To: design team
Subject: kick-off, life-size display android

Science centres, showrooms and trade-fair hosts keep asking us for a figure that greets visitors, talks and gestures all day. We will offer one from the catalogue: a life-size female android, a humanoid robot in styled armour with a lifelike face and hands. It stands in one place and need not walk. Plan for 100 a year.

What it must do:
- Stand 1,700 mm tall on its base, with 39 driven axes. All of them are for gesture and expression.
- Turn its head at least 50° to each side, at 100°/s or more.
- Hold a 200 g object, such as a microphone or a leaflet, at arm's length in either hand.
- Speak, and hear a visitor.
- Work eight hours a day in dry, heated halls.

Where it goes:
- Hall floors may not be drilled, so it stands free. A rail keeps visitors out of reach of its arms.
- The base may be 700 mm across and 20 mm high at most, since staff step on and off it.
- Two people carry it, so the whole figure stays under 60 kg.

What it connects to:
- It runs from our existing 24 V, 600 W supply box, which carries the stop and reset buttons.
- One floor cable, 11 mm in diameter, brings power, Ethernet and the stop circuit. It should enter low down and out of sight from the front.
- When stop is pressed all drive power goes. The trunk may not fold and no limb may drop freely.

Service: fuses must be reachable without undressing the figure, and the head must open without cutting its skin.

We are a small animatronics workshop. Our printers take nothing longer than 400 mm, and we have no capacity to make and keep dozens of production moulds.

# The design

**What the brief asks of the joints**

The 39 axes go where visitors look: waist 2, neck 3, arms 12, digits 10, eyes and lids 5, jaw 1, and 6 cords that pull brows, mouth corners and lips.

I design for 0.2 kg in the palm, 535 mm from the shoulder (235 to the elbow, 240 to the wrist, 60 into the palm). I budget 1.8 kg for an upper arm and 0.6 kg for forearm and hand.

| Axis, worst position | Working | Needs, N m | Rated, N m |
|---|---|---|---|
| Shoulder, arm level | 9.81 × (1.8×0.12 + 0.6×0.435 + 0.2×0.535) | 5.7 | 10 |
| Elbow | 9.81 × (0.6×0.2 + 0.2×0.3) | 1.8 | 3 |
| Arm twist, elbow at 90° | as the elbow | 1.8 | 2 |
| Wrist | 9.81 × (0.25×0.07 + 0.2×0.06) | 0.3 | 0.6 |
| Neck pitch, upper limit, as if the head lay level | 9.81 × 1.1×0.08 | 0.9 | 2 |
| Waist pitch, 15° forward, both arms out | 2 × 5.7 + about 6 for the leaning trunk | 17 | 20 |

**Main choices**

| Choice | Taken | Rejected | Why it loses |
|---|---|---|---|
| Legs | fixed, welded tube | driven legs | six axes a leg take 12 of the 39 from the gestures |
| Shoulders, waist yaw | own module, 60 across | bought planetary drive, 46 across | rated 3 N m against 5.7 |
| | | bought strain wave drive, 70 across | keeps its full width to the back, where it would run into the shoulder's armour |
| Fingers | servo and links in the palm | cords from the forearm | five cords cross the wrist, and each bend changes their pull |
| Face | held by magnets | bonded to the skull | must be cut for service |
| Armour | printed | moulded | 50 different pieces mean 50 moulds |

**Standing free**

The base is a steel disc, 600 × 10, on 3 mm rubber pads. It weighs π × 0.3² × 0.01 × 7,850 = 22 kg. At 700 across and the same thickness it would weigh 30 kg and take the figure from 54 to 62 kg.

The 32 kg above it stands about 90 mm behind the disc's centre and 60 to its right, or 108 away, so the common centre of gravity is 108 × 32/54 = 64 mm off centre. The pads support to 274 mm, which leaves 210 mm toward the back right. A push that way at shoulder height tips the figure at 54 × 9.81 × 0.21 / 1.375 = 81 N, too little with staff on the base.

Each leg is 30 × 4 tube. Its weakest section is at the 16 mm cable hole in the foot post, with a section modulus of about 1,000 mm³. The tipping push gives 81 N × 1.3 m = 105 N m there: about 105 MPa if one leg took it all, against 235 for S235. The hole's notch and fatigue from the daily gestures aren't in that sum and have to be worked out.

**The joint module**

Five are needed. A frameless motor of 0.25 N m drives a size 14 strain wave set of 100:1. That is 25 N m before losses, so the gear's 10 N m sets the rating. A crossed roller bearing carries the arm's tilting load. A 2 mm rod through the hollow rotor shaft brings the output's angle to the driver board, so the pose is known after a stop. A wall with a lip seal keeps grease from the motor.

Waist pitch uses the bought 70 mm drive, with an idler bearing on the far side. Its brake holds 0.5 × 100 = 50 N m at the output, against 17.

**Forearm and hand**

A bus servo turns the forearm, but its small output disc shouldn't carry the hand. The wrist servo gives way at 1.5 N m, or 25 N on the palm. At the middle of the forearm joint's bearings, about 222 mm away, that is 5.6 N m. Two 6804 bearings 13 mm apart take it, at about 430 N each.

Each digit has one 0.18 N m servo, a push link and one or two crossed links, so that all its bones curl together. The glove is one piece of very soft silicone, Shore 00-30, because these servos must bend it.

**Neck, face and skin**

Neck yaw turns in the same kind of swivel; pitch and roll work through a gimbal, cranks and rods. Nine steel keepers cast into the face cling to magnets on skull and jaw. The neck skin is clamped at its foot and bonded to the face, so face and neck peel down as one hood once the cords are untied.

**Pieces, materials and processes**

| Family | Material | Process, and what it asks |
|---|---|---|
| Base disc, leg plates, waist side plates | S235 | laser; holes drilled, countersunk or tapped afterwards |
| Leg tubes | S235 | sawn with parallel mitres, welded in a jig |
| Brackets, yoke, beam | 6061-T6 | milled; pilots or dowels locate most of them |
| Module and swivel housings | 6061-T6 | turned; motor and bearing seats in one chucking |
| Output hubs, spindles | 7075-T6 | turned |
| Rotor shafts | stainless 303 | turned, journals ground |
| Armour, hand and head frames | PA12 | nylon powder printing; walls mostly 2 to 3, pivots reamed or drilled |
| Eyeballs, lids, teeth | resin | resin printing |
| Face, neck, gloves | silicone | moulded round a core |
| Links and push rods | stainless 304 | laser, eyes drilled or reamed |

The shins are about 440 mm long, over the printer's 400, so each is printed in two lengths and bonded at a rib. The thighs, at 378, are whole. Leg, shoulder and upper arm shells are front and back halves whose ribs clamp the tube or drive inside.

The main bought parts are the gear sets, motors, the drives of waist pitch, arm twist and elbow, servos, bearings, control boards, speakers, microphone, fan and wig.

**Cables**

The floor cable enters the left heel at 45° and climbs the leg tube, whose bore is 22. Its jacket ends in the pelvis: the supply and stop cores go to a power board there, and Ethernet goes on to the chest. A guide keeps the harness on the middle of the back through the waist. Arm leads run from drive to drive, with slack at each joint. The hand's leads pass the forearm twist in an arc slot longer than the twist.

**Assembly and service**

1. Weld and paint the legs; bolt them to the disc and the pelvis plate.
2. Build and test the joint modules on the bench.
3. Fit cable, power board, waist and chest frame.
4. Fit leg and waist armour, then neck, head mechanism and face.
5. Mount the arms outward from the shoulder, then close the chest.

A hatch of 92 × 60 in the back of the pelvis, held by two screws, opens onto the power board, whose fuses aren't in the model yet; they must lie within reach past the plugs.

**Check against the brief**

| Target | Verdict |
|---|---|
| 1,700 mm tall, 39 axes | met |
| Base at most 700 × 20 | met: 600 × 13 with pads, 700 × 11 with the larger disc below |
| Under 60 kg | open: an estimated 54 kg, or 56 with the larger disc, which leaves too little in hand for an estimate; weigh the first one |
| Head 50°, 100°/s | range met, 60°; the drive is set for 120°/s, to be tested with the skin on |
| 200 g at arm's length | drive torques met, as in the first table, if forearm and hand keep to 0.6 kg, to be weighed; the tilting load on the arm twist's bought drive and the grip through the glove to be tested |
| Speaks and hears | speakers and microphone fitted; to be tested in a noisy hall |
| 24 V, 600 W | met: 15 A motor fuse and 3 A logic, 432 W; the drives' peak draw is still to be checked against that fuse |
| 11 mm cable, low and hidden | met: left heel |
| Stop | drive power met: two relays in series cut the rail of all drives; trunk met, by the brake, 50 N m against 17; arms open: how fast they sink is to be calculated, see below |
| Stands free | missed: 81 N at shoulder height tips it; needs the larger disc and a push test, see below |
| Eight hours a day | not shown: heat under the armour and wear of servos and skins to be tested |
| 100 a year | open: two figures a week; hours for printing, casting and assembly to be worked out |
| Fuses, head opening | fuses open until they are placed on the board; head met: magnets and untied cords, no cut |
| Pieces within 400 mm, few moulds | met: 378; four silicone skins |

Trade-offs that I accept, except the small disc, its sharp rim, the elbow's pinch and the twists' missing stops, which are misses, and the arms' sinking after a stop, which is open; no figure leaves the workshop until all four are mended, the arms are shown not to drop freely and the push test is passed:
- About 80 N at shoulder height tips the figure toward the back right, so the rail is a condition of use. Staff on the base stand inside that rail, so the disc must become 700 × 8 (24 kg), with pads that support to 323 mm, and sit 50 mm further to the back right. The tipping push then rises to 56 × 9.81 × (0.323 - 0.058 × 32/56) / 1.375 = 116 N, with 151 MPa in the leg; a push test must prove it. The foot screws, which would stand 2 mm out of the foot plates, and the floor cable's way over the edge have to be worked out with it; the model below doesn't have this disc yet.
- The arms have no brakes. After a stop they should sink against their own motors; how fast stays open and must be calculated with the arm level, and a free drop would call for brakes.
- Arm twist has only a tenth in hand at its worst position.
- Arms can meet chest, hip or shoulder plate within their ranges, and the twists have no hard stops. The controller keeps these limits, but not with drive power off: the twists need stops that save their leads, still to be designed.
- A folding elbow can pinch a finger. Staff work with drive power off. The elbow's hard stop must also come in until the crook keeps 25 mm open, the least gap for a finger, with a soft filler wherever it stays narrower; the new angle and the filler's shape have to be worked out, and the arm will fold less far. The model below doesn't have this yet.
- The wave washer that preloads the rotor bearings is a special size.
- The disc's rim is a plain cut edge. It must be rounded top and bottom before painting, since hands carry it and ankles pass it. The radius has to be worked out with the pads, which reach to 1 mm from the edge; the model below doesn't have it yet.
- The life of the silicone skins is unproven.

design.py (build123d, millimetres) builds the pieces and their assembly, and ends with product, the parts list, where each made piece names the folder of its shop programs. Its other words: bodies: what moves as one, the first standing still; joins: how the copies of a body hold; joints: a tree, each at 0 in the pose drawn; loops: pins that close a linkage; couples: gears, screws, belts and cables; cables: drawn only; order: each copy with the way it comes from, and how far; show: about six seconds of the product at work; yearly: how many are made in a year; spec: the ratings, loads, sizes and flows of such a product; drives: what moves each axis; tools: tool points with their payload; tolerances: datums, sizes and fits that matter, by piece. Part 1 of 5:

FILE: design.py
"""Life-size display android: fixed legs on a steel disc, 39 driven axes, printed armour and silicone skin."""

import math
from bisect import bisect
from contextlib import contextmanager
from functools import cache
from itertools import accumulate

from build123d import *
from build123d import SkipClean


ADD, CUT, KEEP = Mode.ADD, Mode.SUBTRACT, Mode.INTERSECT
LEFT, RIGHT, FRONT, BACK, UP, DOWN = (1, 0, 0), (-1, 0, 0), (0, -1, 0), (0, 1, 0), (0, 0, 1), (0, 0, -1)  # the figure's own sides
SIDES = {"right": -1, "left": 1}
ALONG = {"x": LEFT, "y": BACK, "z": UP}
FAR = 2000

# Pose, in degrees from the upright figure with hanging arms and palms inward
WAIST_TURN, NECK_TURN, NECK_LEAN = 6, 4, 3
ARM_POSE = {"right": dict(pitch=14, roll=26, twist=20, elbow=75, turn=28, wrist=16), "left": dict(pitch=16, roll=21, twist=11, elbow=66, turn=28, wrist=16)}
CURL = {side: dict(thumb=3, index=index, middle=42, ring=42, little=50) for side, index in (("right", 30), ("left", 6))}

# Ranges from the same upright figure; rated and peak torque in N m; speed in degrees a second.
# The controller keeps a straight hanging arm off the hip, the arms off the chest and each other, and a raised arm's cap off its shoulder plate.
AXES = {
    "waist yaw": (-30, 30, 8, 20, 40), "waist pitch": (-5, 15, 20, 40, 30),
    "neck yaw": (-60, 60, 1, 3, 120), "neck pitch": (-25, 25, 2, 4, 90), "neck roll": (-15, 15, 2, 4, 90),
    "shoulder pitch": (-30, 120, 10, 20, 90), "shoulder roll": (0, 80, 10, 20, 90), "arm twist": (-60, 60, 2, 6, 120),
    "elbow": (0, 115, 3, 6, 120), "forearm twist": (-80, 80, 1, 2, 150), "wrist": (-30, 30, 0.6, 1.5, 120),
    "curl": (0, 85, 0.09, 0.18, 600), "eye yaw": (-30, 30, 0.05, 0.1, 300), "eye pitch": (-20, 20, 0.05, 0.1, 300),
    "eyelid": (0, 50, 0.09, 0.18, 400), "jaw": (0, 18, 0.5, 1, 150), "skin pull": (-29, 29, 0.06, 0.18, 215),
}

# Skeleton
WAIST_Z, YAW_DROP = 1150, 60
SHOULDER_X, SHOULDER_Z = 150, 1375
NECK_Y, NECK_SEAT_Z, GIMBAL_Z = 8, 1386, 1500
TWIST_DROP, ELBOW_DROP, FOREARM = 95, 140, 240
HIP_X, HIP_Y, HIP_Z = 90, -5, 945
KNEE_Z, KNEE_H, KNEE_D, ANKLE_Z = 550, 60, 40, 125
KNEES = {"right": (-117, -30), "left": (161, 0)}
ANKLES = {"right": (-146, -28), "left": (257, 26)}
TOE_OUT = {"right": 3, "left": 6}

# Base and leg frames
DISC_D, DISC_T, DISC_AT, PAD_D, PAD_T, PAD_PCD = 600, 10, (60, -90), 30, 3, 568
SOLE_Z = PAD_T + DISC_T
TUBE_D, TUBE_WALL, PLATE_T, LEG_WALL = 30, 4, 10, 3
FOOT_BOLTS = [(sign * x, y) for sign in (-1, 1) for x, y in ((13.5, 18), (11, -38), (11, -100))]  # the post stands between the heel pair and the next
FLOOR_CABLE_D, HEEL_HOLE_D, HEEL_HOLE_DEPTH, HEEL_HOLE_Z, HEEL_SLANT = 11, 16, 18, 73, 45  # the cable rises through the heel at a slant
FLANGE_D, FLANGE_PCD, CABLE_BORE, GLAND, GLAND_H = 74, 56, 22, 20, 27
PILLAR_D, PILLARS = 16, [(x, y) for x in (-46, 46) for y in (-34, 34)]
BOARD_W, BOARD_L, BOARD_T, BOARD_LIFT, BOARD_ROW, BOARD_PITCH = 72, 128, 1.6, 8, 58.5, 11.5
BOARD_HOLES = [(x, y) for x in (-31, 31) for y in (-50, 50)]
BOARD_SOCKETS = {"supply": (21, BOARD_ROW), "stop": (-13, -BOARD_ROW), "logic": (14.5, -BOARD_ROW),
                 **{name: (BOARD_PITCH * (k - 2.5), BOARD_ROW) for k, name in enumerate(("waist", "right arm", "head", "left arm"))}}
PELVIS_HALF_DEPTH, DECK_X, DECK_Y, DECK_R, DECK_GAP = 56, 55, 43, 9, 0.8
FLOOR_BORE = 125  # the abdomen's floor is open only where the pelvis lies under it at every angle of the waist

# Screws
PITCH = {2: 0.4, 2.5: 0.45, 3: 0.5, 4: 0.7, 5: 0.8, 6: 1, 8: 1.25, 20: 1.5}
TAP_DRILL = {2: 1.6, 2.5: 2.05, 3: 2.5, 4: 3.3, 5: 4.2, 6: 5, 8: 6.8, 20: 18.5}
CLEAR = {2: 2.4, 2.5: 2.9, 3: 3.4, 4: 4.5, 5: 5.5, 6: 6.6, 8: 9}
CAP_HEAD = {2: (3.8, 1.5), 2.5: (4.5, 2), 3: (5.5, 2.5), 4: (7, 3), 5: (8.5, 4), 8: (13, 6)}  # head and key
SUNK_HEAD = 2.24
WALL, POST_D, POST_FLOOR, POST_FOOT, HEAD_BORE, PILOT, SMALL_PILOT, SEAM = 2.5, 9, 2.5, 15, 6.2, 2.3, 1.7, 1.2
CLAMP_DRAW = 0.6  # a limb shell's screw posts stop short of each other, so that its ribs squeeze the limb
LINE_DEPTH, LINE_W = 1, 6  # of the panel lines and sunk panels in the armour
WASHERS = {3: (3.2, 7, 0.5), 4: (4.3, 9, 0.8)}
DOWEL, DOWEL_L, DOWEL_DEPTH, RUN = 4, 16, 11.5, 0.03  # RUN: the play of a pin in a reamed hole
INSERT_D, INSERT_L = 4, 6

# Joint module of the waist and shoulders, along its axis from the output face
MOD_D, MOD_FACE, MOD_SPLIT, MOD_WEB, MOD_BACK, MOD_LENGTH = 60, 9, 38.5, 64, 69, 80
MOUNT_PCD, MOUNT_T, MOUNT_BORE, TIE_PCD, DRIVER_PCD = 51, 5, 39, 55, 36
HUB_D, HUB_T, HUB_PCD, SPIGOT_D, LEG_T, LEG_R = 38.5, 6, 32, 14, 6, 22
ROLLER_BORE, ROLLER_D, ROLLER_Z, ROLLER_W = 25, 41, 7, 8
CUP_Z, CUP_BORE, CUP_PCD, SPLINE_Z, SPLINE_D, SPLINE_W, SPLINE_PCD, RATIO = 17, 11, 17, 35.5, 50, 6, 44, 100
WAVE_Z, WAVE_TOP, WAVE_BORE, WAVE_FLAT, WAVE_FLAT_L = 30.5, 41.2, 6, 2.6, 3.5
LIP_SEAL, SEAL_Z, BAFFLE_T = (10, 14, 3), 43.5, 1.6  # the wall and seal that keep the grease in the gear
SENSE_D, SENSE_BORE, SENSE_FOOT, SENSE_TOP = 2, 2.5, 6, 73.5  # a rod through the rotor shaft brings the output's angle to the driver
STACK_Z, STACK, STATOR_BORE, ROTOR_BORE, DRIVER_Z, LEAD_HOLE_X = 51, 8, 35, 26, 75, -19
BUS_X, BUS_Y, BUS_Z = 14, 5.5, 72.3  # floors of the driver's two sockets, in and out
RING_GRIP, NIP = 0.008, 0.2  # a bearing seat's press; a clamped ring stands proud of its seat by more than both can stray
JOURNAL_GRIP, RING_SLIP = 0.004, 0.01  # the rotor's 684 bearings are pressed on their journals, and slide into their seats
JOURNAL_BAND, SEAT_BAND = [-0.003, 0.002], [-0.01, 0.005]  # the limits of 4 k5 and 9 H7, about those sizes
PRELOAD_BORE, PRELOAD_D, PRELOAD_T, PRELOAD_H, PRELOAD_WAVES = 7.1, 8.7, 0.2, 1, 3  # their wave washer as fitted; it is 1.5 high when free
CLAMP_Z, CUP_PIN, CUP_PIN_L, CUP_PIN_PCD, CUP_PIN_DEPTH = 11, 3, 14, 18.5, 5  # the clamp disc's underside; the two dowels that carry the flexspline's torque into the hub

# Bought modules (diameter, length, output diameter, output circle, rear circle, thread, screws) and servos (length, height)
WAIST_MODULE = (70, 79, 50, 38, 56, 4, 6)
ARM_MODULE = (46, 51.5, 30, 20, 36, 3, 4)
NECK_SERVO, MINI_SERVO, SERVO_W, HORN_T, HORN_PCD = (40, 36), (34, 26), 20, 3, 12
SLIM_L, SLIM_W, SLIM_TOP, SLIM_BOTTOM = 20, 8, -2.9, -15.9  # heights from the plane of its link
SLIM_EARS, EAR_Z, EAR_T, EAR_R, SPLINE_TIP = (-6.5, 18.5), -8.5, 1, 2.5, 3.9
MICRO_L, MICRO_W, MICRO_EARS, MICRO_HORN_Z = 23, 12, (-8.5, 19.5), 12
IDLER, SEAT_GRIP = (8, 16, 5), 0.015
SEAT_PLAY = 0.3  # a printed seat holds no press fit: its bearing is set in epoxy

# Swivel of the forearms and the neck, along its axis from the servo's output face: two bearings take the tilting moment off the servo
RING_BEARING, RING_BEARINGS, CIRCLIP_T, CIRCLIP_GROOVE = (20, 32, 7), (3, 16), 1.2, 19
SWIVEL_L, SWIVEL_HEAD, SWIVEL_PCD, SWIVEL_PILOT, HORN_D = 29, 26, 16, 2, 16
SWIVEL_D, SWIVEL_FLANGE, SWIVEL_FLANGE_T, SWIVEL_FLANGE_PCD, SWIVEL_FLOAT = 38, 53, 4, 46, 3.9  # the servo's disc centres it before its flange is tightened

# Chest frame
SIDE_X, SIDE_T, SIDE_Y, BEAM_Z, BEAM_T, BEAM_ARM = 44, 5, 45, 1333, 20, 22
BEAM_HOLE_D, BEAM_HOLES = 24, [(-64, 0), (0, 0), (64, 0)]
YOKE_T, YOKE_BASE, YOKE_R = 8, 10, 35
STOP_PIN, STOP_R, STOP_SLOT, STOP_ANGLE = 8, 37, 10, 32
ARM_STOP_R, ARM_STOP_ANGLE, ARM_STOP_Y = 31, 45, -1  # the shoulder bracket's horns meet their pin 10 degrees past each end of the pitch
ROLL_STOP_X, ROLL_STOP_Z, ROLL_TONGUE_W = -29, 16, 32  # the arm bracket's flank meets their pin 10 degrees below the roll's range, and its tongue just above it, before the cap can touch
PITCH_OUT, ROLL_OUT = 42, 36  # output faces from the shoulder's centre
BEAM_END = SHOULDER_X - PITCH_OUT - MOD_FACE
TRAY_Y, TRAY_T, SPEAKER_X, SPEAKER_Z, SPEAKER_Y, SPEAKER_D = -49.5, 4, 46, 1279, -89, 50
FAN_Y, FAN_Z = 78, 1285

# Arm and hand
ARM_TUBE_D, ARM_TUBE_BORE, ARM_TUBE_L, ARM_TUBE_PCD = 38, 26.5, 104, 32
ELBOW_OUT, ELBOW_LEG_T, ELBOW_PLATE_R, ELBOW_PLATE_HALF, ELBOW_COVER_T = 29, 5, 20, 14.5, 2.5
ROOT_SCREWS, ROOT_PINS, ELBOW_COVER_SCREWS = [(-10, -54), (10, -54)], [(-10, -38), (10, -38)], [(0, -24), (0, -59)]  # y, z in the elbow plates
ELBOW_STOP_R, ELBOW_STOP_PIN, ELBOW_STOP_SLOT = 13.5, 5, 6  # the pin meets its slot's ends 2 degrees past the elbow's range
ELBOW_SWING = AXES["elbow"][1] / 2
TURN_Z = -65  # the forearm servo's output face below the elbow
WRIST_OUT, FRAME_END, FRAME_LIP, SKIN = 14.5, 138, 59.4, 2
WRIST_MOUTH, WRIST_FORK_R = 6, 9  # the frame's pocket reaches this near to the wrist's axis, so that it grips half of the servo's length
CUFF_GAP = 1.5  # round the skin as it sits stretched over the frame's lip
CUFF_BORE = FRAME_LIP + 2 * (SKIN + CUFF_GAP)
KNUCKLE_Z, FINGER_PITCH, KNUCKLE_ROD, KNUCKLE_W = -88, 18, 68, 14
LONG_BONE, SHORT_BONE, MIDDLE_BONE, TIP_BONE = 40, 30, 24, 21.5
BONE_R, LEVER_R, LEVER_ANGLE, LANE, FORK, KNUCKLE_FORK, FORK_PLAY = 6.3, 3.6, 137, 0.7, 2.75, 4.25, 0.25
HINGE_PIN, LINK_PIN, BOND_PLAY, LINK_T = 1.5, 1.2, 0.05, 1
HINGE_EYE, HINGE_SEAT, LINK_EYE, LINK_SEAT = 1.55, 1.45, 1.25, 1.15  # drilled after printing: a pin turns in its eyes, and is pushed into and out of its seats
THUMB_AT, THUMB_WAY, THUMB_AXIS = (35, -10, -52), (0.25, -0.1, -0.96), (-0.83, 0.5, -0.27)

# Neck and head, from the gimbal's centre
GIMBAL_HALF, GIMBAL_IN, GIMBAL_T, CRANK_R, CRANK_T, ROD_T = 22, 15, 10, 15, 3, 2
PITCH_ROD, ROLL_ROD, JAW_ROD = 68, 28, 43
HEAD_FLOOR, HEAD_FLOOR_T, PILLAR_L, EYE_DECK_T, TOP_DECK_T = 14, 4, 50, 4, 3
EYE_DECK_Z = HEAD_FLOOR + HEAD_FLOOR_T + PILLAR_L
TOP_DECK_Z = EYE_DECK_Z + EYE_DECK_T + PILLAR_L
HEAD_PILLARS = [(x, y) for x in (-31, 31) for y in (-38, 36)]
JAW_Y, JAW_Z, JAW_X, JAW_SERVO_Y, JAW_CRANK_X, JAW_CRANK_RISE = -22, 28, 36, -46, 16, 20
EYE_X, EYE_Y, EYE_Z, EYE_R, LID_GAP, LID_LANE, HORN_R, IRIS_D, EYE_PIN, EYE_SLOT = 32, -67, 80, 13, 0.5, 9.3, 8, 12, 3, 6.4
MOUTH_Z, CROWN_Z, MASK_EDGE, NAPE_Z, BIB_EDGE, THROAT_R = 9, 183, -4, 52, -33, 40
LAP = [(-90, -150), (90, -150), (90, 2), (0, 2), (-45, -24), (-90, -24)]  # y, z: up to here the face's collar laps over the neck's skin

# Outer bodies as rows: z, x from, x to, y from, y to, fullness (2 is an ellipse; front and back, if they differ)
BOOT = [(13, -35, 35, -166, 33, (1.9, 4)), (22, -37, 37, -163, 33, (1.9, 4)), (32, -37, 37, -146, 33, (1.9, 3.6)), (45, -35, 35, -114, 34, (2, 3)),
        (62, -33, 33, -89, 37, (2, 2.6)), (85, -30, 30, -64, 39, (2, 2.4)), (110, -27, 27, -42, 33, 2.2), (130, -25, 25, -32, 28, 2.2), (146, -24, 24, -27, 25, 2.2)]
SHIN = [(-12, -37, 37, -42, 44, 2.3), (20, -33, 33, -37, 39, 2.3), (55, -28, 30, -33, 36, 2.2), (100, -26, 30, -32, 36, (2, 2.2)), (168, -28, 36, -36, 46, (1.8, 2.2)),
        (250, -36, 47, -43, 64, (1.7, 2.2)), (300, -41, 49, -48, 68, (1.7, 2.2)), (368, -43, 45, -56, 55, (1.8, 2.3)), (410, -42, 44, -61, 48, (1.9, 2.4)), (434, -41, 42, -63, 46, (1.9, 2.4))]
THIGHS = {
    "right": [(562, -158, -69, -80, 20, 2.4), (620, -158, -68, -85, 25, 2.3), (690, -162, -64, -91, 36, 2.2), (755, -177, -58, -98, 50, 2.2), (820, -190, -52, -103, 62, 2.2),
              (875, -189, -48, -104, 72, 2.2), (950, -174, -44, -98, 80, 2.3), (1016, -151, -44, -84, 70, 2.5), (1050, -138, -44, -72, 58, 2.7), (1086, -121, -44, -58, 44, 3)],
    "left": [(556, 111, 199, -50, 50, 2.4), (612, 95, 189, -58, 52, 2.3), (680, 75, 185, -70, 58, 2.2), (747, 52, 188, -83, 66, 2.2), (814, 33, 191, -93, 74, 2.2),
             (860, 26, 186, -97, 80, 2.2), (947, 30, 174, -95, 84, 2.3), (1013, 42, 158, -82, 72, 2.5), (1048, 48, 147, -70, 60, 2.7), (1082, 52, 133, -56, 46, 3)],
}
THIGH_TOPS = {"right": [(-205, 858), (-120, 940), (-40, 800)], "left": [(205, 846), (93, 922), (20, 775)]}  # outer end, peak, inner end
GUARD_EDGES = {"right": [(-112, 952), (-112, 1015), (-100, 1090)], "left": [(112, 935), (118, 1010), (106, 1090)]}
GUARD_FACETS = {"right": [(-114, 1090), (-147, 1016), (-188, 895)], "left": [(125, 1090), (154, 1013), (185, 885)]}  # arcs that flatten the guards' flanks
THIGH_LINE = [(-58, 890), (-62, 790), (2, 682)]  # y from the seam, z: the groove round the inner thigh's panel
SHIN_PANEL = [(-48, 440), (-48, 400), (-24, 300), (-LINE_W / 2, 170), (-LINE_W / 2, -20), (LINE_W / 2, -20), (LINE_W / 2, 440)]  # y, z: it runs out into the side groove
SHIN_CREASE = [(25, 378), (18, 298), (4, 215)]  # x, z: one of the two that run together below the knee
GUARD_RECESS = [(26, 1066), (36, 1095)]  # y from the middle, z: the step in a hip guard's top edge
PELVIS = [(868, -24, 24, -60, 50, 2.4), (890, -62, 62, -76, 72, 2.4), (915, -116, 116, -84, 86, 2.6), (935, -135, 135, -88, 92, 2.8), (965, -135, 135, -88, 92, 2.8),
          (1000, -112, 112, -87, 84, 2.6), (1030, -97, 97, -83, 74, 2.5), (1060, -91, 91, -72, 66, 2.5), (1086, -88, 88, -66, 64, 2.5)]
ABDOMEN = [(1089, -87, 87, -64, 63, 2.6), (1112, -84, 84, -64, 61, 2.6), (1135, -82, 82, -62, 59, 2.6), (1152, -78, 78, -58, 56, 2.6)]
TORSO = [(1184, -84, 84, -99, 62, (2.2, 3)), (1215, -99, 99, -107, 74, (2.4, 3)), (1240, -111, 111, -112, 82, (2.8, 3)), (1272, -121, 121, -126, 88, (3, 2.8)),
         (1305, -123, 123, -134, 91, (3, 2.6)), (1325, -119, 119, -127, 92, (2.9, 2.6)), (1352, -110, 110, -97, 91, (2.8, 2.8)), (1380, -106, 106, -64, 85, (3.2, 3)), (1407, -104, 104, -44, 74, (3.8, 3.2))]
ABDOMEN_PANEL = [(-22, 1096), (22, 1096), (28, 1126), (-28, 1126)]  # y, z: sunk into each flank
WING_PANEL = [(-2, 1218), (20, 1196), (34, 1212), (34, 1246), (-2, 1240)]  # and into the back cover's wings
ARMPIT_AT, ARMPIT_D = (208, -16), 200  # the flank is hollowed for the hanging arm
ARMHOLE = [(0, -64), (96, -64), (126, -44), (126, 0), (0, 0)]  # diameter and x, from the shoulder's centre, of the room that its cap sweeps
RIBS = [(1192, -84, 84, -74, 50, 2.6), (1205, -95, 95, -86, 56, 2.6), (1225, -100, 100, -92, 60, 2.6), (1250, -98, 98, -90, 60, 2.6)]
COLLAR = [(1407, -114, 114, -52, 76, 3.4), (1417, -112, 112, -44, 73, 3), (1432, -90, 90, -30, 68, 2.6), (1448, -63, 63, -14, 62, 2.3)]
NECK = [(1372, -66, 66, -62, 62, 2.2), (1394, -66, 66, -46, 62, 2.3), (1410, -62, 62, -39, 59, 2.3), (1430, -52, 52, -35, 54, 2.1), (1448, -44, 43, -33, 50, 2),
        *((GIMBAL_Z + z, x - THROAT_R, x + THROAT_R, NECK_Y - THROAT_R, NECK_Y + THROAT_R, 2) for z, x in (polar(rise, NECK_LEAN) for rise in (-36, -26, 4)))]  # its top leans with the head
SHOULDER = [(-94, -37, 37, -39, 39, 2.3), (-65, -38, 39, -45, 43, 2.7), (-40, -39, 40, -49, 49, 3.2), (0, -41, 41, -49, 51, 3.2), (26, -39, 37, -48, 50, 3.2)]
UPPER_ARM = [(-112, -33, 33, -33, 33, 3.3), (-98, -33, 33, -33, 34, 3.2), (-70, -33, 33, -34, 36, 2.5), (-40, -35, 35, -37, 38, 2.3), (-1, -37, 37, -39, 39, 2.3)]
CUFF = [(-110, -35.2, 35.2, -35.2, 35.2, 2), (-90, -35.4, 35.4, -35.2, 36, 2), (-70, -35.5, 35.5, -35, 38, 2.1), (-50, -35, 35, -34, 39, 2.2), (-24, -33, 33, -31, 38, 2.3)]
ARM_SKIN = [(-101, -31, 32, -4, 4, 2.6), (-96, -37, 37, -9.5, 9.5, 3.4), (-85, -39, 39, -12, 12, 3.6), (-68, -39, 42, -12, 13, 3), (-50, -38, 47, -13, 14, (3.2, 2.4)), (-30, -34, 42, -15, 15, (3, 2.4)),
            (-15, -28, 31, -16, 16, 2.6), (0, -23.5, 25, -17, 17, 2.6), (30, -23, 23, -18, 18, 2.5), (70, -25, 25, -21, 21, 2.2), (100, -28.5, 28.5, -26.5, 26.5, 2), (126, -31, 31, -31, 31, 2), (FRAME_END + SKIN, -31, 31, -31, 31, 2)]
HEAD = [(-36, -9, 9, -78, -58, 2), (-32, -18, 18, -84, -30, 1.9), (-24, -29, 29, -87, 5, 1.8), (-10, -44, 44, -88, 35, 1.9), (10, -55, 55, -89, 56, 2.1), (40, -64, 64, -88, 76, 2.4), (60, -68, 68, -87, 84, 2.5),
        (80, -69, 69, -86, 88, 2.5), (100, -70, 70, -88, 90, 2.5), (125, -68, 68, -85, 86, 2.4), (150, -58, 58, -72, 72, 2.2), (170, -42, 42, -52, 52, 2), (CROWN_Z, -22, 22, -27, 27, 2)]
WIG = [(-42, -93, 111, -74, 94, 2.5), (-25, -95, 112, -80, 102, 2.5), (40, -95, 107, -90, 109, 2.4), (90, -93, 99, -99, 108, 2.3), (128, -91, 88, -97, 100, 2.2),
       (160, -77, 71, -82, 84, 2.1), (178, -62, 54, -64, 67, 2), (193, -40, 31, -38, 42, 2), (200, -16, 8, -10, 16, 2)]
WIG_CAP = [(-44, -62, 62, -92, 74, 2.5), (20, -70, 70, -92, 88, 2.5), (60, -72, 72, -92, 92, 2.5), (100, -72, 72, -92, 92, 2.5), (125, -70, 70, -88, 88, 2.4), (150, -60, 60, -75, 75, 2.2), (170, -45, 45, -55, 55, 2), (CROWN_Z + 1, -25, 25, -30, 30, 2)]

# Swellings and hollows of the front faces: x, z, width, height, rise
FACE_FORM = [(0, 68, 8, 14, 3.5), (0, 53, 8.5, 11, 8.5), (0, 41.5, 9, 8, 13), (11, 38, 5, 5, 4.5), (0, 13, 22, 16, 3.5), (0, -22, 14, 9, 2), (34, 48, 18, 20, 4), (30, 98, 20, 7, 1), (17, 80, 8, 10, -3.5), (44, 78, 9, 12, 1.5)]
LIP_FORM = [(6, 14, 8, 4.2, 3.8), (5, 3, 10, 4.6, 3.8), (0, -8, 14, 4, -0.6), (0, 23, 3, 6, -0.5), (22, 9, 4, 5, -0.8)]
LID_FORM = [(39, 80, 10, 11, 2.5)]
NECK_FORM = [(0, 1398, 10, 9, -2.5), (26, 1397, 14, 6, 2)]  # the throat's hollow and the collarbones
CHEST_FORM = [(58, 1318, 34, 30, 8), (0, 1360, 22, 30, -3), (52, 1388, 20, 10, 5), (36, 1390, 10, 9, 3), (44, 1370, 13, 10, -6), (68, 1362, 15, 8, -5)]
PALM_FORM = [(28, -42, 17, 22, 9), (-24, -42, 12, 24, 3), (-2, -60, 14, 14, -2)]

# Outlines seen from the front, from the middle outward: x, z
RECESS = [(0, 1312), (44, 1310), (68, 1300), (86, 1274), (81, 1247), (46, 1235), (0, 1232)]
NECKLINE = [(0, 1379), (27, 1379), (40, 1394), (54, 1399), (90, 1396), (100, 1350), (130, 1315)]
CHEST_HEM = [(130, 1262), (89, 1242), (81, 1247)]
RECESS_WALL = [(0, 1314), (44.5, 1312), (69.5, 1301.5), (88, 1274.5), (83, 1245), (0, 1245)]
FLANK_FACET = [(80, 1266), (130, 1332), (130, 1230), (70, 1230)]
LIP = [(0, 1185), (30, 1186), (49, 1192), (106, 1242), (106, 1249), (89, 1240.5), (81, 1245.5), (46, 1234), (0, 1231)]
LIP_WING = [(36, 1180), (84, 1252), (130, 1260), (130, 1180)]
LIP_FACET = Pos(0, -97, 1185) * Rot(11, 0, 0)  # the flat middle of the lip
PELVIS_PANEL = [(52, 1078), (57, 1056), (80, 1050), (78, 1078)]
BAND = [(0, 1144), (32, 1144), (46, 1129), (105, 1160), (105, 1189), (68, 1187), (42, 1166), (0, 1166)]
BAND_FACE = [(0, 1147), (33.5, 1147), (46.5, 1133), (105, 1163.5), (105, 1186), (68, 1184.5), (43, 1163), (0, 1163)]
FRINGE = [(0, 89), (24, 90), (31, 93), (33, 128), (45, 108), (52, 80), (53, 45), (47, 5), (40, -50), (0, -50)]
EYE_SLIT = [(-13.5, -1.5), (-6, 4.6), (1, 6), (8, 5), (14, 1.5), (8, -3.4), (0, -4.8), (-7, -3.8)]
NOSTRIL_X, NOSTRIL_Z, NOSTRIL_L, NOSTRIL_W = 6, 36, 5.5, 2.4
BELT_TURN, BELT_TILT, BELT_Z, BELT_SEAT, HIP_DISC_D, HIP_DISC_X, HIP_DISC_Y, HIP_DIMPLE = -12, 6, 950, -78, 45, 59, -98, 3


# ---------------------------------------------------------------- places and features

HERE = Location()


def spot(x, y, z, way=UP, across=None):
    """A place whose z axis points along way."""
    return Plane((x, y, z), across or (BACK if abs(way[0]) > 0.9 else LEFT), way).location


def spots(points, z, way=UP):
    return [spot(x, y, z, way) for x, y in points]


def lift(z):
    return Pos(0, 0, z)


FLIP = Rot(180, 0, 0)


def circle_of(place, pcd, count, start=0):
    return [place * Rot(0, 0, start + 360 * k / count) * Pos(pcd / 2, 0, 0) for k in range(count)]


def sided(place, sign, flip="x"):
    """The place on the other side of the figure, for a piece that is its own mirror image across that axis."""
    if sign > 0:
        return place
    plane = Plane(place)
    origin, x, z = (Vector(-v.X, v.Y, v.Z) for v in (plane.origin, plane.x_dir, plane.z_dir))
    return Plane(origin, -x if flip == "x" else x, -z if flip == "z" else z).location


def polar(r, angle):
    return r * math.cos(math.radians(angle)), r * math.sin(math.radians(angle))


def both(half):
    """A whole outline from its half."""
    return half + [(-x, z) for x, z in half[::-1] if x]


def each(places):
    return places if isinstance(places, list) else [places]


def block(x0, x1, y0, y1, z0, z1, mode=ADD, at=HERE):
    with Locations(*(p * Pos((x0 + x1) / 2, (y0 + y1) / 2, (z0 + z1) / 2) for p in each(at))):
        Box(abs(x1 - x0), abs(y1 - y0), abs(z1 - z0), mode=mode)


def boss(d, z0, z1, at=HERE, mode=ADD):
    with Locations(*(p * lift((z0 + z1) / 2) for p in each(at))):
        Cylinder(d / 2, abs(z1 - z0), mode=mode)


def bore(d, z0, z1, at=HERE):
    boss(d, z0, z1, at, CUT)


def ball(r, at=HERE, mode=ADD):
    with Locations(*each(at)):
        Sphere(r, mode=mode)


def tapped(size, depth, at):
    """Blind threads below faces that look along z."""
    bore(size, -depth, 0, at)
    bore(TAP_DRILL[size], -depth - 2 * PITCH[size], 0, at)


def blind_seat(d, depth, at):
    """Reamed blind holes, with the drill's run-out below them."""
    bore(d, -depth, 0, at)
    bore(round(d - 0.2, 1), -depth - 1, 0, at)


def sunk(size, depth, at):
    with Locations(*each(at)):
        CounterSinkHole(CLEAR[size] / 2, SUNK_HEAD * size / 2, depth, 90)


def plane_of(axis, level):
    """The sketch plane across an axis: (y, z), (x, z) or (x, y)."""
    return {"x": Plane.YZ.offset(level), "y": Plane.XZ.offset(-level), "z": Plane.XY.offset(level)}[axis]


def pad(axis, a, b, outline, mode=ADD, r=0):
    """An outline, with corners of radius r, extruded from a to b."""
    with BuildSketch(plane_of(axis, a)) as sketch:
        area = sum(p[0] * q[1] - p[1] * q[0] for p, q in zip(outline, outline[1:] + outline[:1]))
        Polygon(*(outline if area > 0 else outline[::-1]), align=None)
        if r:
            fillet(sketch.vertices(), r)
    extrude(sketch.sketch, b - a, dir=ALONG[axis], mode=mode)


def oblong(u0, u1, v0, v1):
    return [(u0, v0), (u1, v0), (u1, v1), (u0, v1)]


def lug(axis, a, b, centre, r, corners, mode=ADD):
    """A round end, and its tangents to a row of corners that runs anticlockwise, extruded from a to b."""
    touch = []
    for (u, v), turn in ((corners[0], -1), (corners[-1], 1)):
        du, dv = u - centre[0], v - centre[1]
        angle = math.atan2(dv, du) + turn * math.acos(r / math.hypot(du, dv))
        touch.append((centre[0] + r * math.cos(angle), centre[1] + r * math.sin(angle)))
    with BuildSketch(plane_of(axis, a)) as sketch:
        with BuildLine():
            sides = Polyline(touch[0], *corners, touch[1])
            TangentArc(touch[1], touch[0], tangent=sides % 1)
        make_face()
    extrude(sketch.sketch, b - a, dir=ALONG[axis], mode=mode)


def turned(profile, mode=ADD):
    """A section of (diameter, z) corners, or (diameter, z, chamfer), revolved about z."""
    corners, points = [Vector(p[0] / 2, p[1]) for p in profile], []
    for k, (p, c) in enumerate(zip(profile, corners)):
        points += [c + (n - c).normalized() * p[2] for n in (corners[k - 1], corners[(k + 1) % len(corners)])] if len(p) > 2 else [c]
    with BuildSketch(Plane.XZ) as sketch:
        with BuildLine():
            Polyline(*points, close=True)
        make_face()
    revolve(sketch.sketch, Axis.Z, mode=mode)


def sleeve(inside, outside, z0, z1, edge=0):
    turned([(inside, z0), (outside, z0, edge), (outside, z1, edge), (inside, z1)] if edge else oblong(inside, outside, z0, z1))


def hexagon(flats, z0, z1, mode=ADD):
    with BuildSketch(Plane.XY.offset(z0)) as sketch:
        RegularPolygon(flats / 2, 6, major_radius=False)
    extrude(sketch.sketch, z1 - z0, mode=mode)


def faceted(levels, mode=ADD):
    """A body of flat facets through outlines at given heights."""
    add(Solid.make_loft([Wire.make_polygon([(x, y, z) for x, y in outline]) for z, outline in levels], ruled=True), mode=mode)


def mirrored(part):
    with BuildPart() as other:
        add(part)
        mirror(about=Plane.YZ, mode=Mode.REPLACE)
    return other.part


# A cover's fixing is a place on the face that carries it, with z toward the screw's head.
def posts(at, reach=150):
    """Takes posts out of a cover's room, so that they stay standing in the cover."""
    bore(POST_D, 0, reach, at)


def screw_seats(at, reach=150):
    bore(CLEAR[3], -1, POST_FLOOR, at)
    bore(HEAD_BORE, POST_FLOOR, reach, at)


def pilots(at, d=PILOT, depth=8):
    bore(d, -depth, 0.5, at)


# ---------------------------------------------------------------- sculpted bodies


def even(rows, step):
    """Rows at even steps, on curves that pass through the given ones and never overshoot them."""
    flat = [(*r[:5], *(r[5] if isinstance(r[5], tuple) else (r[5], r[5]))) for r in rows]
    gaps = [math.hypot(b[0] - a[0], max(abs(v - u) for u, v in zip(a[1:5], b[1:5]))) for a, b in zip(flat, flat[1:])]
    rates = [[(v - u) / h for u, v in zip(a, b)] for a, b, h in zip(flat, flat[1:], gaps)]
    slopes = [rates[0], *([2 * p * q / (p + q) if p * q > 0 else 0 for p, q in zip(a, b)] for a, b in zip(rates, rates[1:])), rates[-1]]
    run, out = [0, *accumulate(gaps)], []
    count = max(round(run[-1] / step), 4)
    for i in range(count + 1):
        k = min(bisect(run, i * run[-1] / count) - 1, len(gaps) - 1)
        t, h = (i * run[-1] / count - run[k]) / gaps[k], gaps[k]
        out.append([(1 + 2 * t) * (1 - t) ** 2 * a + t * (1 - t) ** 2 * h * p + t * t * (3 - 2 * t) * b + t * t * (t - 1) * h * q
                    for a, b, p, q in zip(flat[k], flat[k + 1], slopes[k], slopes[k + 1])])
    return out


def girth(row, count, form, crowd, ripple):
    """Points round one row, from the middle of the back; crowd draws them toward the front."""
    z, x0, x1, y0, y1, front, back = row
    points = []
    for k in range(count):
        t = 2 * math.pi * k / count
        t += crowd * math.sin(t)
        u, v = -math.sin(t), math.cos(t)
        n = back if v > 0 else front
        r = (abs(u) ** n + abs(v) ** n) ** (-1 / n) * (1 + ripple * (-1) ** k * (1 + 0.6 * math.sin(7 * t)))
        x, y = (x0 + x1 + (x1 - x0) * r * u) / 2, (y0 + y1 + (y1 - y0) * r * v) / 2
        rise = sum(h * math.exp(-((x - a) / w) ** 2 - ((z - c) / tall) ** 2) for a, c, w, tall, h in form)
        points.append(Vector(x, y - rise * min(max(-2 * v, 0), 1), z))
    return points


def paired(form):
    return form + [(-x, *rest) for x, *rest in form if x]


def body(rows, wall=0, ends=(-1, -1), form=(), step=22, count=20, crowd=0, ripple=0, bend=0):
    """A smooth solid through rows. With a wall, the room inside it; ends: how far that stops short of the bottom and the top; bend turns what lies below z = 0 about x."""
    rings = [girth(row, count, form, crowd, ripple) for row in even(rows, step)]
    if wall:
        inner = []
        for j, ring in enumerate(rings):
            below, above = rings[max(j - 1, 0)], rings[min(j + 1, len(rings) - 1)]
            shift = ends[0] if j == 0 else -ends[1] if j == len(rings) - 1 else 0
            inner.append([])
            for k, p in enumerate(ring):
                out = (ring[(k + 1) % count] - ring[k - 1]).cross(Vector(UP)).normalized()
                slope = (above[k] - below[k]).dot(out) / (above[k].Z - below[k].Z)
                inner[-1].append(p + out * (slope * shift - wall * min(math.hypot(1, slope), 2.6)) + Vector(0, 0, shift))
        rings = inner
    if bend:
        rings = [[p.rotate(Axis.X, bend * min(max(0.5 - p.Z / 32, 0), 1)) for p in ring] for ring in rings]
    return Solid.make_loft([Wire([Edge.make_spline(ring, periodic=True, parameters=list(range(count + 1)))]) for ring in rings])


def sunken(floor, axis, a, b, outline, r=0):
    """What a panel line or a sunk panel takes out of a shell: its outline, down to a smaller body."""
    with BuildPart() as cutter:
        pad(axis, a, b, outline, r=r)
        add(floor, mode=CUT)
    return cutter.part


def panel_line(floor, axis, a, b, path, width):
    """What a groove along a curve takes out of a shell."""
    with BuildPart() as cutter:
        with BuildSketch(plane_of(axis, a)):
            with BuildLine(mode=Mode.PRIVATE):
                curve = ThreePointArc(*path)
            SlotArc(curve, width)
        extrude(amount=b - a, dir=ALONG[axis])
        add(floor, mode=CUT)
    return cutter.part


def half_of(shell, y, sign, fixes):
    """The front (-1) or back (1) half of a shell that screws draw shut across a shadow gap."""
    with BuildPart() as half, SkipClean():
        add(shell)
        block(-FAR, FAR, y + sign * SEAM, y - sign * FAR, -FAR, FAR, CUT)
        if Plane(fixes[0]).z_dir.Y * sign > 0:
            boss(POST_D - 2, 0, SEAM + 0.5, fixes)
            screw_seats(fixes)
        else:
            boss(POST_D - 2, -SEAM - 0.5, -CLAMP_DRAW, fixes)
            pilots(fixes)
    return half.part


# ---------------------------------------------------------------- base and legs


def foot_place(side):
    return Pos(*ANKLES[side]) * Rot(0, 0, TOE_OUT[side])


def leg_line(side, part):
    """The lower and the upper end of a leg tube."""
    if part == "shin":
        return Vector(*ANKLES[side], ANKLE_Z), Vector(*KNEES[side], KNEE_Z - KNEE_H / 2)
    return Vector(*KNEES[side], KNEE_Z + KNEE_H / 2), Vector(SIDES[side] * HIP_X, HIP_Y, HIP_Z - PLATE_T)


def tube_cut(side, part):
    """A leg tube's length and the mitre of both its ends."""
    a, b = leg_line(side, part)
    return (b - a).length, (b - a).get_angle(Vector(UP))


def tube_place(side, part):
    a, b = leg_line(side, part)
    return Plane(a, Vector(UP).cross(b - a).cross(b - a), b - a).location


def shin_place(side):
    a, b = leg_line(side, "shin")
    return Plane(a, Vector(BACK).cross(b - a), b - a).location


DISC = Pos(*DISC_AT, PAD_T)
HEEL_HOLE = spot(0, TUBE_D / 2, HEEL_HOLE_Z, (0, *polar(1, -HEEL_SLANT)))
DISC_BOLTS = [foot_place(side) * p for side in SIDES for p in spots(FOOT_BOLTS, PAD_T, DOWN)]
HIPS = [Pos(sign * HIP_X, HIP_Y) for sign in SIDES.values()]
HIP_BOLTS = [p for hip in HIPS for p in circle_of(hip, FLANGE_PCD, 4, 45)]
PELVIS_FIXES = {-1: spots([(-11, -38), (11, -38)], HIP_Z, DOWN),  # driven from below, clear of the bonded belt
                1: [spot(x, PELVIS_HALF_DEPTH, HIP_Z + PLATE_T / 2, BACK) for x in (-20, 20)]}


def make_base_disc():
    with BuildPart() as disc:
        boss(DISC_D, 0, DISC_T)
        sunk(8, DISC_T, [DISC.inverse() * p for p in DISC_BOLTS])
    return disc.part


def make_foot_plate():
    with BuildPart() as plate:
        pad("z", 0, PLATE_T, both([(21, -114), (23, 18), (14, 27)]), r=10)
        bore(8, 0, PLATE_T, spots(FOOT_BOLTS, 0))
        bore(HEEL_HOLE_D, 0, PLATE_T)
    return plate.part


def make_foot_post():
    with BuildPart() as post:
        sleeve(TUBE_D - 2 * TUBE_WALL, TUBE_D, SOLE_Z + PLATE_T, ANKLE_Z)
        bore(HEEL_HOLE_D, -HEEL_HOLE_DEPTH, TUBE_D, HEEL_HOLE)
    return post.part


def leg_tube(side, part):
    length, mitre = tube_cut(side, part)
    rise = TUBE_D * math.tan(math.radians(mitre))
    with BuildPart() as tube:
        sleeve(TUBE_D - 2 * TUBE_WALL, TUBE_D, -TUBE_D, length + TUBE_D)
        pad("y", -TUBE_D, TUBE_D, [(-TUBE_D, -rise), (TUBE_D, rise), (TUBE_D, length + rise), (-TUBE_D, length - rise)], KEEP)
    return tube.part


def make_right_shin_tube():
    return leg_tube("right", "shin")


def make_left_shin_tube():
    return leg_tube("left", "shin")


def make_right_thigh_tube():
    return leg_tube("right", "thigh")


def make_left_thigh_tube():
    return leg_tube("left", "thigh")


KNEE_FIX = spot(0, -KNEE_D / 2, -12, FRONT)


def make_knee_block():
    with BuildPart() as knee:
        sleeve(CABLE_BORE, KNEE_D, -KNEE_H / 2, KNEE_H / 2, 1)
        bore(3, -KNEE_D / 2, 1, KNEE_FIX)
    return knee.part


def make_hip_flange():
    with BuildPart() as flange:
        sleeve(CABLE_BORE, FLANGE_D, 0, PLATE_T)
        bore(8, 0, PLATE_T, circle_of(HERE, FLANGE_PCD, 4, 45))
    return flange.part


def make_pelvis_plate():
    end, deep = HIP_X + 36, PELVIS_HALF_DEPTH
    with BuildPart() as plate:
        pad("z", 0, PLATE_T, both([(58, -deep), (end - 6, HIP_Y - 32), (end, HIP_Y), (end - 6, HIP_Y + 32), (58, deep)]), r=12)
        bore(GLAND, 0, PLATE_T, HIPS[1])
        bore(CLEAR[8], 0, PLATE_T, HIP_BOLTS)
        bore(CLEAR[5], 0, PLATE_T, spots(PILLARS, 0))
        bore(3, 0, PLATE_T, spots(BOARD_HOLES, 0))
        bore(3, -PLATE_T, 0, [lift(-HIP_Z) * p for p in PELVIS_FIXES[-1]])
        tapped(3, 7, [lift(-HIP_Z) * p for p in PELVIS_FIXES[1]])
    return plate.part


# ---------------------------------------------------------------- leg armour

BOOT_RIBS, SHIN_RIBS, THIGH_RIBS, RIB_T = (48, 98), (60, 340), (650, 770), 6
LINER_WALL = 5  # the liner is bonded along its front edge only and reaches across the seam
BOOT_FIXES = [spot(x, 0, z, BACK) for z in BOOT_RIBS for x in (-20, 20)]
SHIN_FIXES = [spot(sign * x, 0, z, BACK) for z, x in zip(SHIN_RIBS, (20, 28)) for sign in (-1, 1)]
SHIN_JOINT = 75  # a shin is longer than the printer: its two lengths are bonded at a rib, filled and painted
KNEE_FACET = Pos(0, -59, 386) * Rot(-20, 0, 0)  # the slanted seat of the knee insert


@cache
def boot():
    with BuildPart() as room:
        add(body(BOOT, WALL, step=11, count=28))
        for z in BOOT_RIBS:
            block(-FAR, FAR, -24, 24, z - RIB_T / 2, z + RIB_T / 2, CUT)
        bore(POST_D, -12, 60, BOOT_FIXES)
    with BuildPart() as shell:
        add(body(BOOT, step=11, count=28))
        add(room.part, mode=CUT)
        bore(TUBE_D, SOLE_Z, ANKLE_Z)
        pad("x", -50, 50, [(-72, 10), (-14, 10), (-14, 41), (-30, 40)], CUT)  # the arch ahead of the heel
        bore(HEEL_HOLE_D, 15, 60, HEEL_HOLE)
    return shell.part


def make_boot_front():
    return half_of(boot(), 0, -1, BOOT_FIXES)


def make_boot_heel():
    return half_of(boot(), 0, 1, BOOT_FIXES)


@cache
def shin():
    with BuildPart() as room:
        add(body(SHIN, LEG_WALL))
        block(-60, 60, -40, WALL + 2, -10, 80, CUT, KNEE_FACET)
        for z in (*SHIN_RIBS, SHIN_JOINT):
            block(-FAR, FAR, -24, 24, z - RIB_T / 2, z + RIB_T / 2, CUT)
        bore(POST_D, -12, 90, SHIN_FIXES)
    with BuildPart() as shell:
        add(body(SHIN))
        add(room.part, mode=CUT)
        add(sunken(body(SHIN, LINE_DEPTH), "x", -60, 60, SHIN_PANEL), mode=CUT)
        for sign in (-1, 1):
            add(panel_line(body(SHIN, 1.5 * LINE_DEPTH), "y", -80, 0, [(sign * x, z) for x, z in SHIN_CREASE], LINE_W / 2), mode=CUT)
        block(-60, 60, -40, 2, -8, 80, CUT, KNEE_FACET)
        bore(TUBE_D, 0, SHIN[-1][0])
        pad("x", -60, 60, [(-50, 440), (-24, 420), (0, 424), (70, 392), (70, 440)], CUT)  # the top falls toward the hollow of the knee
        pad("x", -60, 60, [(-60, 20), (-32, 18), (-18, 6), (-10, -20), (-60, -20)], CUT)  # the arch over the instep
    return shell.part


@cache
def shin_length(sign, end):
    with BuildPart() as length, SkipClean():
        add(half_of(shin(), 0, sign, SHIN_FIXES))
        block(-FAR, FAR, -FAR, FAR, SHIN_JOINT, -end * FAR, CUT)
    return length.part


def make_left_shin_front():
    return shin_length(-1, 1)


def make_left_shin_back():
    return shin_length(1, 1)


def make_left_ankle_front():
    return shin_length(-1, -1)


def make_left_ankle_back():
    return shin_length(1, -1)


def make_right_ankle_front():
    return mirrored(make_left_ankle_front())


def make_right_ankle_back():
    return mirrored(make_left_ankle_back())


def make_right_shin_front():
    return mirrored(make_left_shin_front())


def make_right_shin_back():
    return mirrored(make_left_shin_back())


def make_knee_insert():
    with BuildPart() as insert:
        with BuildSketch(plane_of("y", 2)):
            with BuildLine():
                rim = Spline((-26, 44), (-21, 19), (0, -1), (21, 19), (26, 44))
                Line(rim @ 1, rim @ 0)
            make_face()
        extrude(amount=WALL)
    return insert.part


def make_knee_cover():
    with BuildPart() as cover:
        pad("x", -24, 24, [(-29, -22), (-36, 8), (-39, 38), (-34, 66), (-26, 66), (-24, 28), (28, 28), (34, 4), (28, -22)], r=3)
        pad("x", -24, 24, [(-45, 10), (-36, 10), (-35, 22), (-45, 24)], CUT)  # the step under the kneecap
        pad("z", -30, 70, both([(12, -40), (24, -28), (24, 40)]), KEEP, r=6)
        pad("y", -50, 50, both([(25, -30), (25, 30), (17, 50), (15, 70)]), KEEP)
        bore(KNEE_D, -30, 31)
        block(-KNEE_D / 2, KNEE_D / 2, 0, 50, -30, 31, CUT)
        screw_seats(KNEE_FIX)
    return cover.part


def on_thigh_tube(side, z):
    a, b = leg_line(side, "thigh")
    return a + (b - a) * ((z - a.Z) / (b.Z - a.Z))


def thigh_split(side):
    return on_thigh_tube(side, sum(THIGH_RIBS) / 2).Y


def thigh_fixes(side):
    return [spot(on_thigh_tube(side, z).X + x, thigh_split(side), z, BACK) for z in THIGH_RIBS for x in (-24, 24)]


def guard_fixes(side):
    return [spot(SIDES[side] * x, HIP_Y + y, z, (SIDES[side], 0, 0)) for x, z in ((138, 974), (101, 1044)) for y in (-14, 20)]


@cache
def thigh_skin(side, wall=0):
    return body(THIGHS[side], wall, step=28)


@cache
def pelvis_skin(wall=0):
    return body(PELVIS, wall, (WALL if wall > 0 else -2, -1), step=16, count=24)

@cache
def thigh(side):
    outer, peak, inner = THIGH_TOPS[side]
    low, seam = THIGHS[side][0][0], thigh_split(side)
    with BuildPart() as room:
        add(thigh_skin(side, LEG_WALL))
        for z in THIGH_RIBS:
            block(-FAR, FAR, seam - 28, seam + 28, z - RIB_T / 2, z + RIB_T / 2, CUT)
        bore(POST_D, -12, 120, thigh_fixes(side))
    with BuildPart() as shell:
        add(thigh_skin(side))
        add(room.part, mode=CUT)
        pad("y", -150, 150, [outer, peak, inner, (inner[0], 1100), (outer[0], 1100)], CUT)
        add(sunken(thigh_skin(side, LINE_DEPTH), "x", 0, outer[0], oblong(seam - LINE_W / 2, seam + LINE_W / 2, low - 5, HIP_Z)), mode=CUT)
        add(panel_line(thigh_skin(side, 1.5 * LINE_DEPTH), "x", 0, SIDES[side] * 112, [(seam + y, z) for y, z in THIGH_LINE], LINE_W - 2), mode=CUT)
        bore(TUBE_D, 0, 300, tube_place(side, "thigh"))
        for z in THIGH_RIBS:  # the ribs' jaws open toward the seam
            at = on_thigh_tube(side, z)
            block(at.X - TUBE_D / 2 - 1, at.X + TUBE_D / 2 + 1, at.Y - 6, at.Y + 6, z - RIB_T, z + RIB_T, CUT)
        arch = [(KNEES[side][0] - 3 * SIDES[side] + x, low + z) for x, z in both([(38, -20), (36, 30), (18, 58)])]
        pad("y", -150, seam - 20, arch, CUT, r=14)
        add(pelvis_skin(-2), mode=CUT)
    return shell.part


def make_right_thigh_front():
    return half_of(thigh("right"), thigh_split("right"), -1, thigh_fixes("right"))


def make_right_thigh_back():
    return half_of(thigh("right"), thigh_split("right"), 1, thigh_fixes("right"))


def make_left_thigh_front():
    return half_of(thigh("left"), thigh_split("left"), -1, thigh_fixes("left"))


def make_left_thigh_back():
    return half_of(thigh("left"), thigh_split("left"), 1, thigh_fixes("left"))


def thigh_liner(side):
    """The black panel that carries the inner thigh up to the pelvis."""
    _, peak, inner = THIGH_TOPS[side]
    with BuildPart() as liner:
        add(thigh_skin(side))
        add(thigh_skin(side, LINER_WALL), mode=CUT)
        pad("y", -150, 150, [peak, inner, (inner[0], 862), (inner[0] + SIDES[side] * 30, 875)], KEEP)
        add(pelvis_skin(-2), mode=CUT)
        block(-250, 250, -150, 150, peak[1] - 15, peak[1] + 1, CUT)  # the horns end blunt
    return liner.part


def make_right_thigh_liner():
    return thigh_liner("right")


def make_left_thigh_liner():
    return thigh_liner("left")


def guard_facet(side, wall=0):
    arc = [(x - SIDES[side] * wall, z) for x, z in GUARD_FACETS[side]]
    with BuildSketch(Plane.XZ) as sketch:
        with BuildLine():
            ThreePointArc(*arc)
            Polyline(arc[0], (SIDES[side] * 250, arc[0][1]), arc[-1])
        make_face()
    extrude(sketch.sketch, 150, both=True, mode=CUT)


def hip_guard(side):
    (x0, z0), (x1, z1), _ = THIGH_TOPS[side]
    with BuildPart() as room:
        add(thigh_skin(side, LEG_WALL))
        guard_facet(side, LEG_WALL)
        posts(guard_fixes(side))
    with BuildPart() as floor:
        block(0, SIDES[side] * 150, -60, 60, 1050, 1089)
        guard_facet(side, LINE_DEPTH)
    with BuildPart() as guard:
        add(thigh_skin(side))
        guard_facet(side)
        add(sunken(floor.part, "x", SIDES[side] * 105, SIDES[side] * 150, [(HIP_Y + y, z) for y, z in both(GUARD_RECESS)], r=4), mode=CUT)
        add(room.part, mode=CUT)
        pad("y", -150, 150, [(x0, z0 + 6), (x1, z1 + 6), *GUARD_EDGES[side], (x0, 1090)], KEEP)
        pad("x", x1, x0, [(thigh_split(side) + y, z0 + z) for y, z in both([(22, 0), (16, 28)])], CUT, r=3)  # the notch over the thigh's groove
        boss(POST_D, 0, POST_FOOT, guard_fixes(side))  # the upper posts' feet stand out past the edge
        screw_seats(guard_fixes(side))
    return guard.part


def make_right_hip_guard():
    return hip_guard("right")


def make_left_hip_guard():
    return hip_guard("left")


# ---------------------------------------------------------------- pelvis armour

BELT = Pos(-10, 0, BELT_Z) * Rot(0, 0, BELT_TURN) * Rot(0, BELT_TILT, 0)
HIP_DISCS = [BELT * spot(x, HIP_DISC_Y, -6, FRONT) for x in (-HIP_DISC_X, HIP_DISC_X)]
STEP_SEAT, STEP_PLACE = -70, Rot(0, 0, WAIST_TURN)
HATCH_X, HATCH_Z, HATCH_H = 46, 996, 60  # the fuses and plugs are reached through the back
HATCH_FIXES = [spot(sign * (HATCH_X - 7), 74, HATCH_Z, BACK, (sign, 0, 0)) for sign in (-1, 1)]


@cache
def pelvis():
    """Its top is closed flush with the waist deck, so that the turning abdomen uncovers no opening for a finger"""
    guards, top, x, y = guard_fixes("left") + guard_fixes("right"), PELVIS[-1][0], DECK_X + DECK_GAP, DECK_Y + DECK_GAP
    with BuildPart() as room:
        add(pelvis_skin(WALL))
        block(-FAR, FAR, -FAR, FAR, top - WALL, FAR, CUT)
        block(-FAR, FAR, -FAR, BELT_SEAT + WALL, -200, 200, CUT, BELT)
        posts(PELVIS_FIXES[-1] + PELVIS_FIXES[1])
        bore(POST_D + 2, -14, 0, guards)
        block(2, 14, -7, 7, -9, 30, CUT, HATCH_FIXES)
    with BuildPart() as shell:
        add(pelvis_skin())
        for sign in (-1, 1):
            add(sunken(pelvis_skin(LINE_DEPTH), "y", -100, 0, [(sign * u, z) for u, z in PELVIS_PANEL], r=3), mode=CUT)
        block(-FAR, FAR, -FAR, BELT_SEAT, -200, 200, CUT, BELT)  # flat seat of the belt and the belly plate
        block(-26, 26, STEP_SEAT, -50, 1068, 1084, at=STEP_PLACE)
        block(-45, 45, -90, STEP_SEAT, 1061, 1090, CUT, STEP_PLACE)
        boss(POST_D, -13, 0, guards)
        boss(HIP_DISC_D + 4, -24, 0, HIP_DISCS)
        boss(HIP_DISC_D - 14, -40, -20, HIP_DISCS)
        add(room.part, mode=CUT)
        pad("z", top - WALL, top, oblong(-x, x, -y, y), CUT, r=DECK_R + DECK_GAP)
        pad("z", top - WALL, top, oblong(-10, 10, 0, GUIDE_Y + 7), CUT, r=5)  # way for the harness
        bore(HIP_DISC_D - 7.8, -14, 0, HIP_DISCS)
        for side in SIDES:
            bore(TUBE_D + 10, 280, tube_cut(side, "thigh")[0], tube_place(side, "thigh"))
        screw_seats(PELVIS_FIXES[-1] + PELVIS_FIXES[1])
        pilots(guards)
    return shell.part


def make_pelvis_front():
    with BuildPart() as half:
        add(pelvis())
        block(-FAR, FAR, HIP_Y - 0.3, FAR, 0, FAR, CUT)
    return half.part


def hatch_outline(gap, mode):
    pad("y", 40, 120, both([(HATCH_X - gap, HATCH_Z + sign * (HATCH_H / 2 - gap)) for sign in (-1, 1)]), mode, r=8 - gap)


def make_fuse_hatch():
    with BuildPart() as room:
        add(pelvis_skin(WALL))
        posts(HATCH_FIXES)
    with BuildPart() as hatch:
        add(pelvis_skin())
        add(room.part, mode=CUT)
        hatch_outline(0.6, KEEP)
        screw_seats(HATCH_FIXES)
    return hatch.part


def make_pelvis_back():
    with BuildPart() as half:
        add(pelvis())
        block(-FAR, FAR, -FAR, HIP_Y + 0.3, 0, FAR, CUT)
        hatch_outline(0, CUT)
        block(-5, 8, -7, 7, -9, 0, at=HATCH_FIXES)
        pilots(HATCH_FIXES)
    return half.part


def bevelled(half, face, seat, flare):
    """The plan of a raised panel: a flat face, and flanks that flare to its seat."""
    return both([(half, face), (half + flare, seat)])


def make_belt():
    with BuildPart() as belt:
        pad("z", 0, 100, both([(34, -114), (80, -88), (99, -60), (95, -58), (76, -84), (40, -84), (36, BELT_SEAT)]))
        pad("y", -130, -40, both([(0, 14), (36, 14), (52, 24), (92, 42), (100, 92), (76, 88), (37, 41), (0, 41)]), KEEP)
        faceted([(-78, bevelled(16, -88, BELT_SEAT, 4)), (-14, bevelled(28, -112, BELT_SEAT, 4)), (20, bevelled(28, -112, BELT_SEAT, 4))])
        block(-35, 35, -130, -108, -11, 42, CUT)  # seat of the buckle
        block(-20, 20, -102, BELT_SEAT, -20, 30, CUT)
        block(-24, 24, -130, -106, -16, -12, CUT)  # the slot under the buckle
        for sign in (-1, 1):  # and one in each wing's end
            block(sign * 87, sign * 105, -130, -40, 64, 68, CUT)
    return belt.part


def make_belt_buckle():
    with BuildPart() as buckle:
        faceted([(-10, bevelled(28, -118, -108, 3)), (17, bevelled(32, -124, -108, 2.5)), (41, bevelled(32, -114, -108, 2.5))])
        bore(2, -6, 4, [spot(5.6 * k + 2.8 * (row % 2), -122, 5 * row - 4, FRONT) for row in range(4) for k in range(-4, 5 - row % 2)])
    return buckle.part


def make_belly_plate():
    with BuildPart() as plate:
        faceted([(43, bevelled(22, -102, BELT_SEAT, 12)), (84, bevelled(35, -99, BELT_SEAT, 16)), (106, bevelled(38, -86, BELT_SEAT, 12))])
        block(-20, 20, -94, BELT_SEAT, 52, 84, CUT)
    return plate.part


def make_lower_abdomen_plate():
    with BuildPart() as plate:
        faceted([(1063, bevelled(34, -82, STEP_SEAT, 6)), (1080, bevelled(32, -80, STEP_SEAT, 6)), (1086, bevelled(29, -74, STEP_SEAT, 6))])
    return plate.part


def make_hip_disc():
    with BuildPart() as disc:
        turned([(0, -4), (HIP_DISC_D - 8, -4, 0.5), (HIP_DISC_D - 8, 0), (HIP_DISC_D, 0), (HIP_DISC_D, 4, 2), (0, 4)])
        bore(HIP_DIMPLE, 4 - LINE_DEPTH, 4)
    return disc.part


# ---------------------------------------------------------------- waist and chest frame

YAW_Z = WAIST_Z - YAW_DROP
YAW_OUT = spot(0, 0, YAW_Z, DOWN)
STOP_PLACE = YAW_OUT * Pos(STOP_R, 0)
ARM_STOPS = {side: polar(ARM_STOP_R, -sign * ARM_STOP_ANGLE) for side, sign in SIDES.items()}  # the pin goes into the hole toward the back
YAW_CASE = YAW_OUT * Rot(0, 0, -120)
PILLAR_H = YAW_Z - MOD_FACE - HIP_Z - PLATE_T
WAIST_OUT = spot(SIDE_X, 0, WAIST_Z, RIGHT)
YOKE_X = SIDE_X - WAIST_MODULE[1]
ABDOMEN_FIXES = {sign: [spot(x * (YOKE_X - YOKE_T / 2), sign * YOKE_R, YAW_Z + YOKE_BASE / 2, (0, sign, 0)) for x in (-1, 1)] for sign in (-1, 1)}  # beside the bonded plate, and clear of the harness at full yaw
GUIDE_Y, GUIDE_T, GUIDE_SCREWS = 49.5, 8, spots([(-17, 37), (17, 37)], YAW_Z - MOD_FACE + MOUNT_T)
TRAY_SCREWS, BRACKET_SCREWS = [(-36, 1312), (-36, 1226)], [(12, 1226), (28, 1226)]  # y, z in the side plates
BEAM_SCREWS = [(y, BEAM_Z) for y in (-34, 34)]
BAND_SCREWS = {sign: [(sign * y, 1176) for y in (10, 29)] for sign in (-1, 1)}
RIB_SCREWS = [(-32, 1208), (-24, 1240)]
BEAM_END_SCREWS, BEAM_END_PINS = [(y, z) for y in (-8, 8) for z in (-5, 5)], [(-17, 0), (17, 0)]  # y, z from the middle of the end face
NECK_BASE_BOLTS = [(x, NECK_Y + y) for x in (-22, 22) for y in (-28, 26)]
BACK_FIXES = [spot(x, SIDE_Y, BEAM_Z, BACK) for x in (-12, 12)]
BACK_LOW_FIXES = [spot(x, SIDE_Y, 1226, BACK) for x in (-38, 38)]
CHEST_FIXES = [spot(x, TRAY_Y, z, BACK) for x, z in both([(24, 1318), (96, 1268)])]
LIP_FIXES = [spot(x, TRAY_Y, 1208, BACK) for x in (-24, 24)]
GRILLE_FIXES = [spot(x, TRAY_Y, z, BACK) for x, z in both([(0, 1250), (81.5, 1272), (0, 1296)])]
CONTROLLER = spot(0, TRAY_Y + 10, 1276, BACK)
CONTROLLER_HOLES = [(x, y) for x in (-29, 29) for y in (-24.5, 24.5)]
AMPLIFIER = spot(0, TRAY_Y + 10, 1228, BACK)
SMALL_BOARD_HOLES = [(-19, 0), (19, 0)]
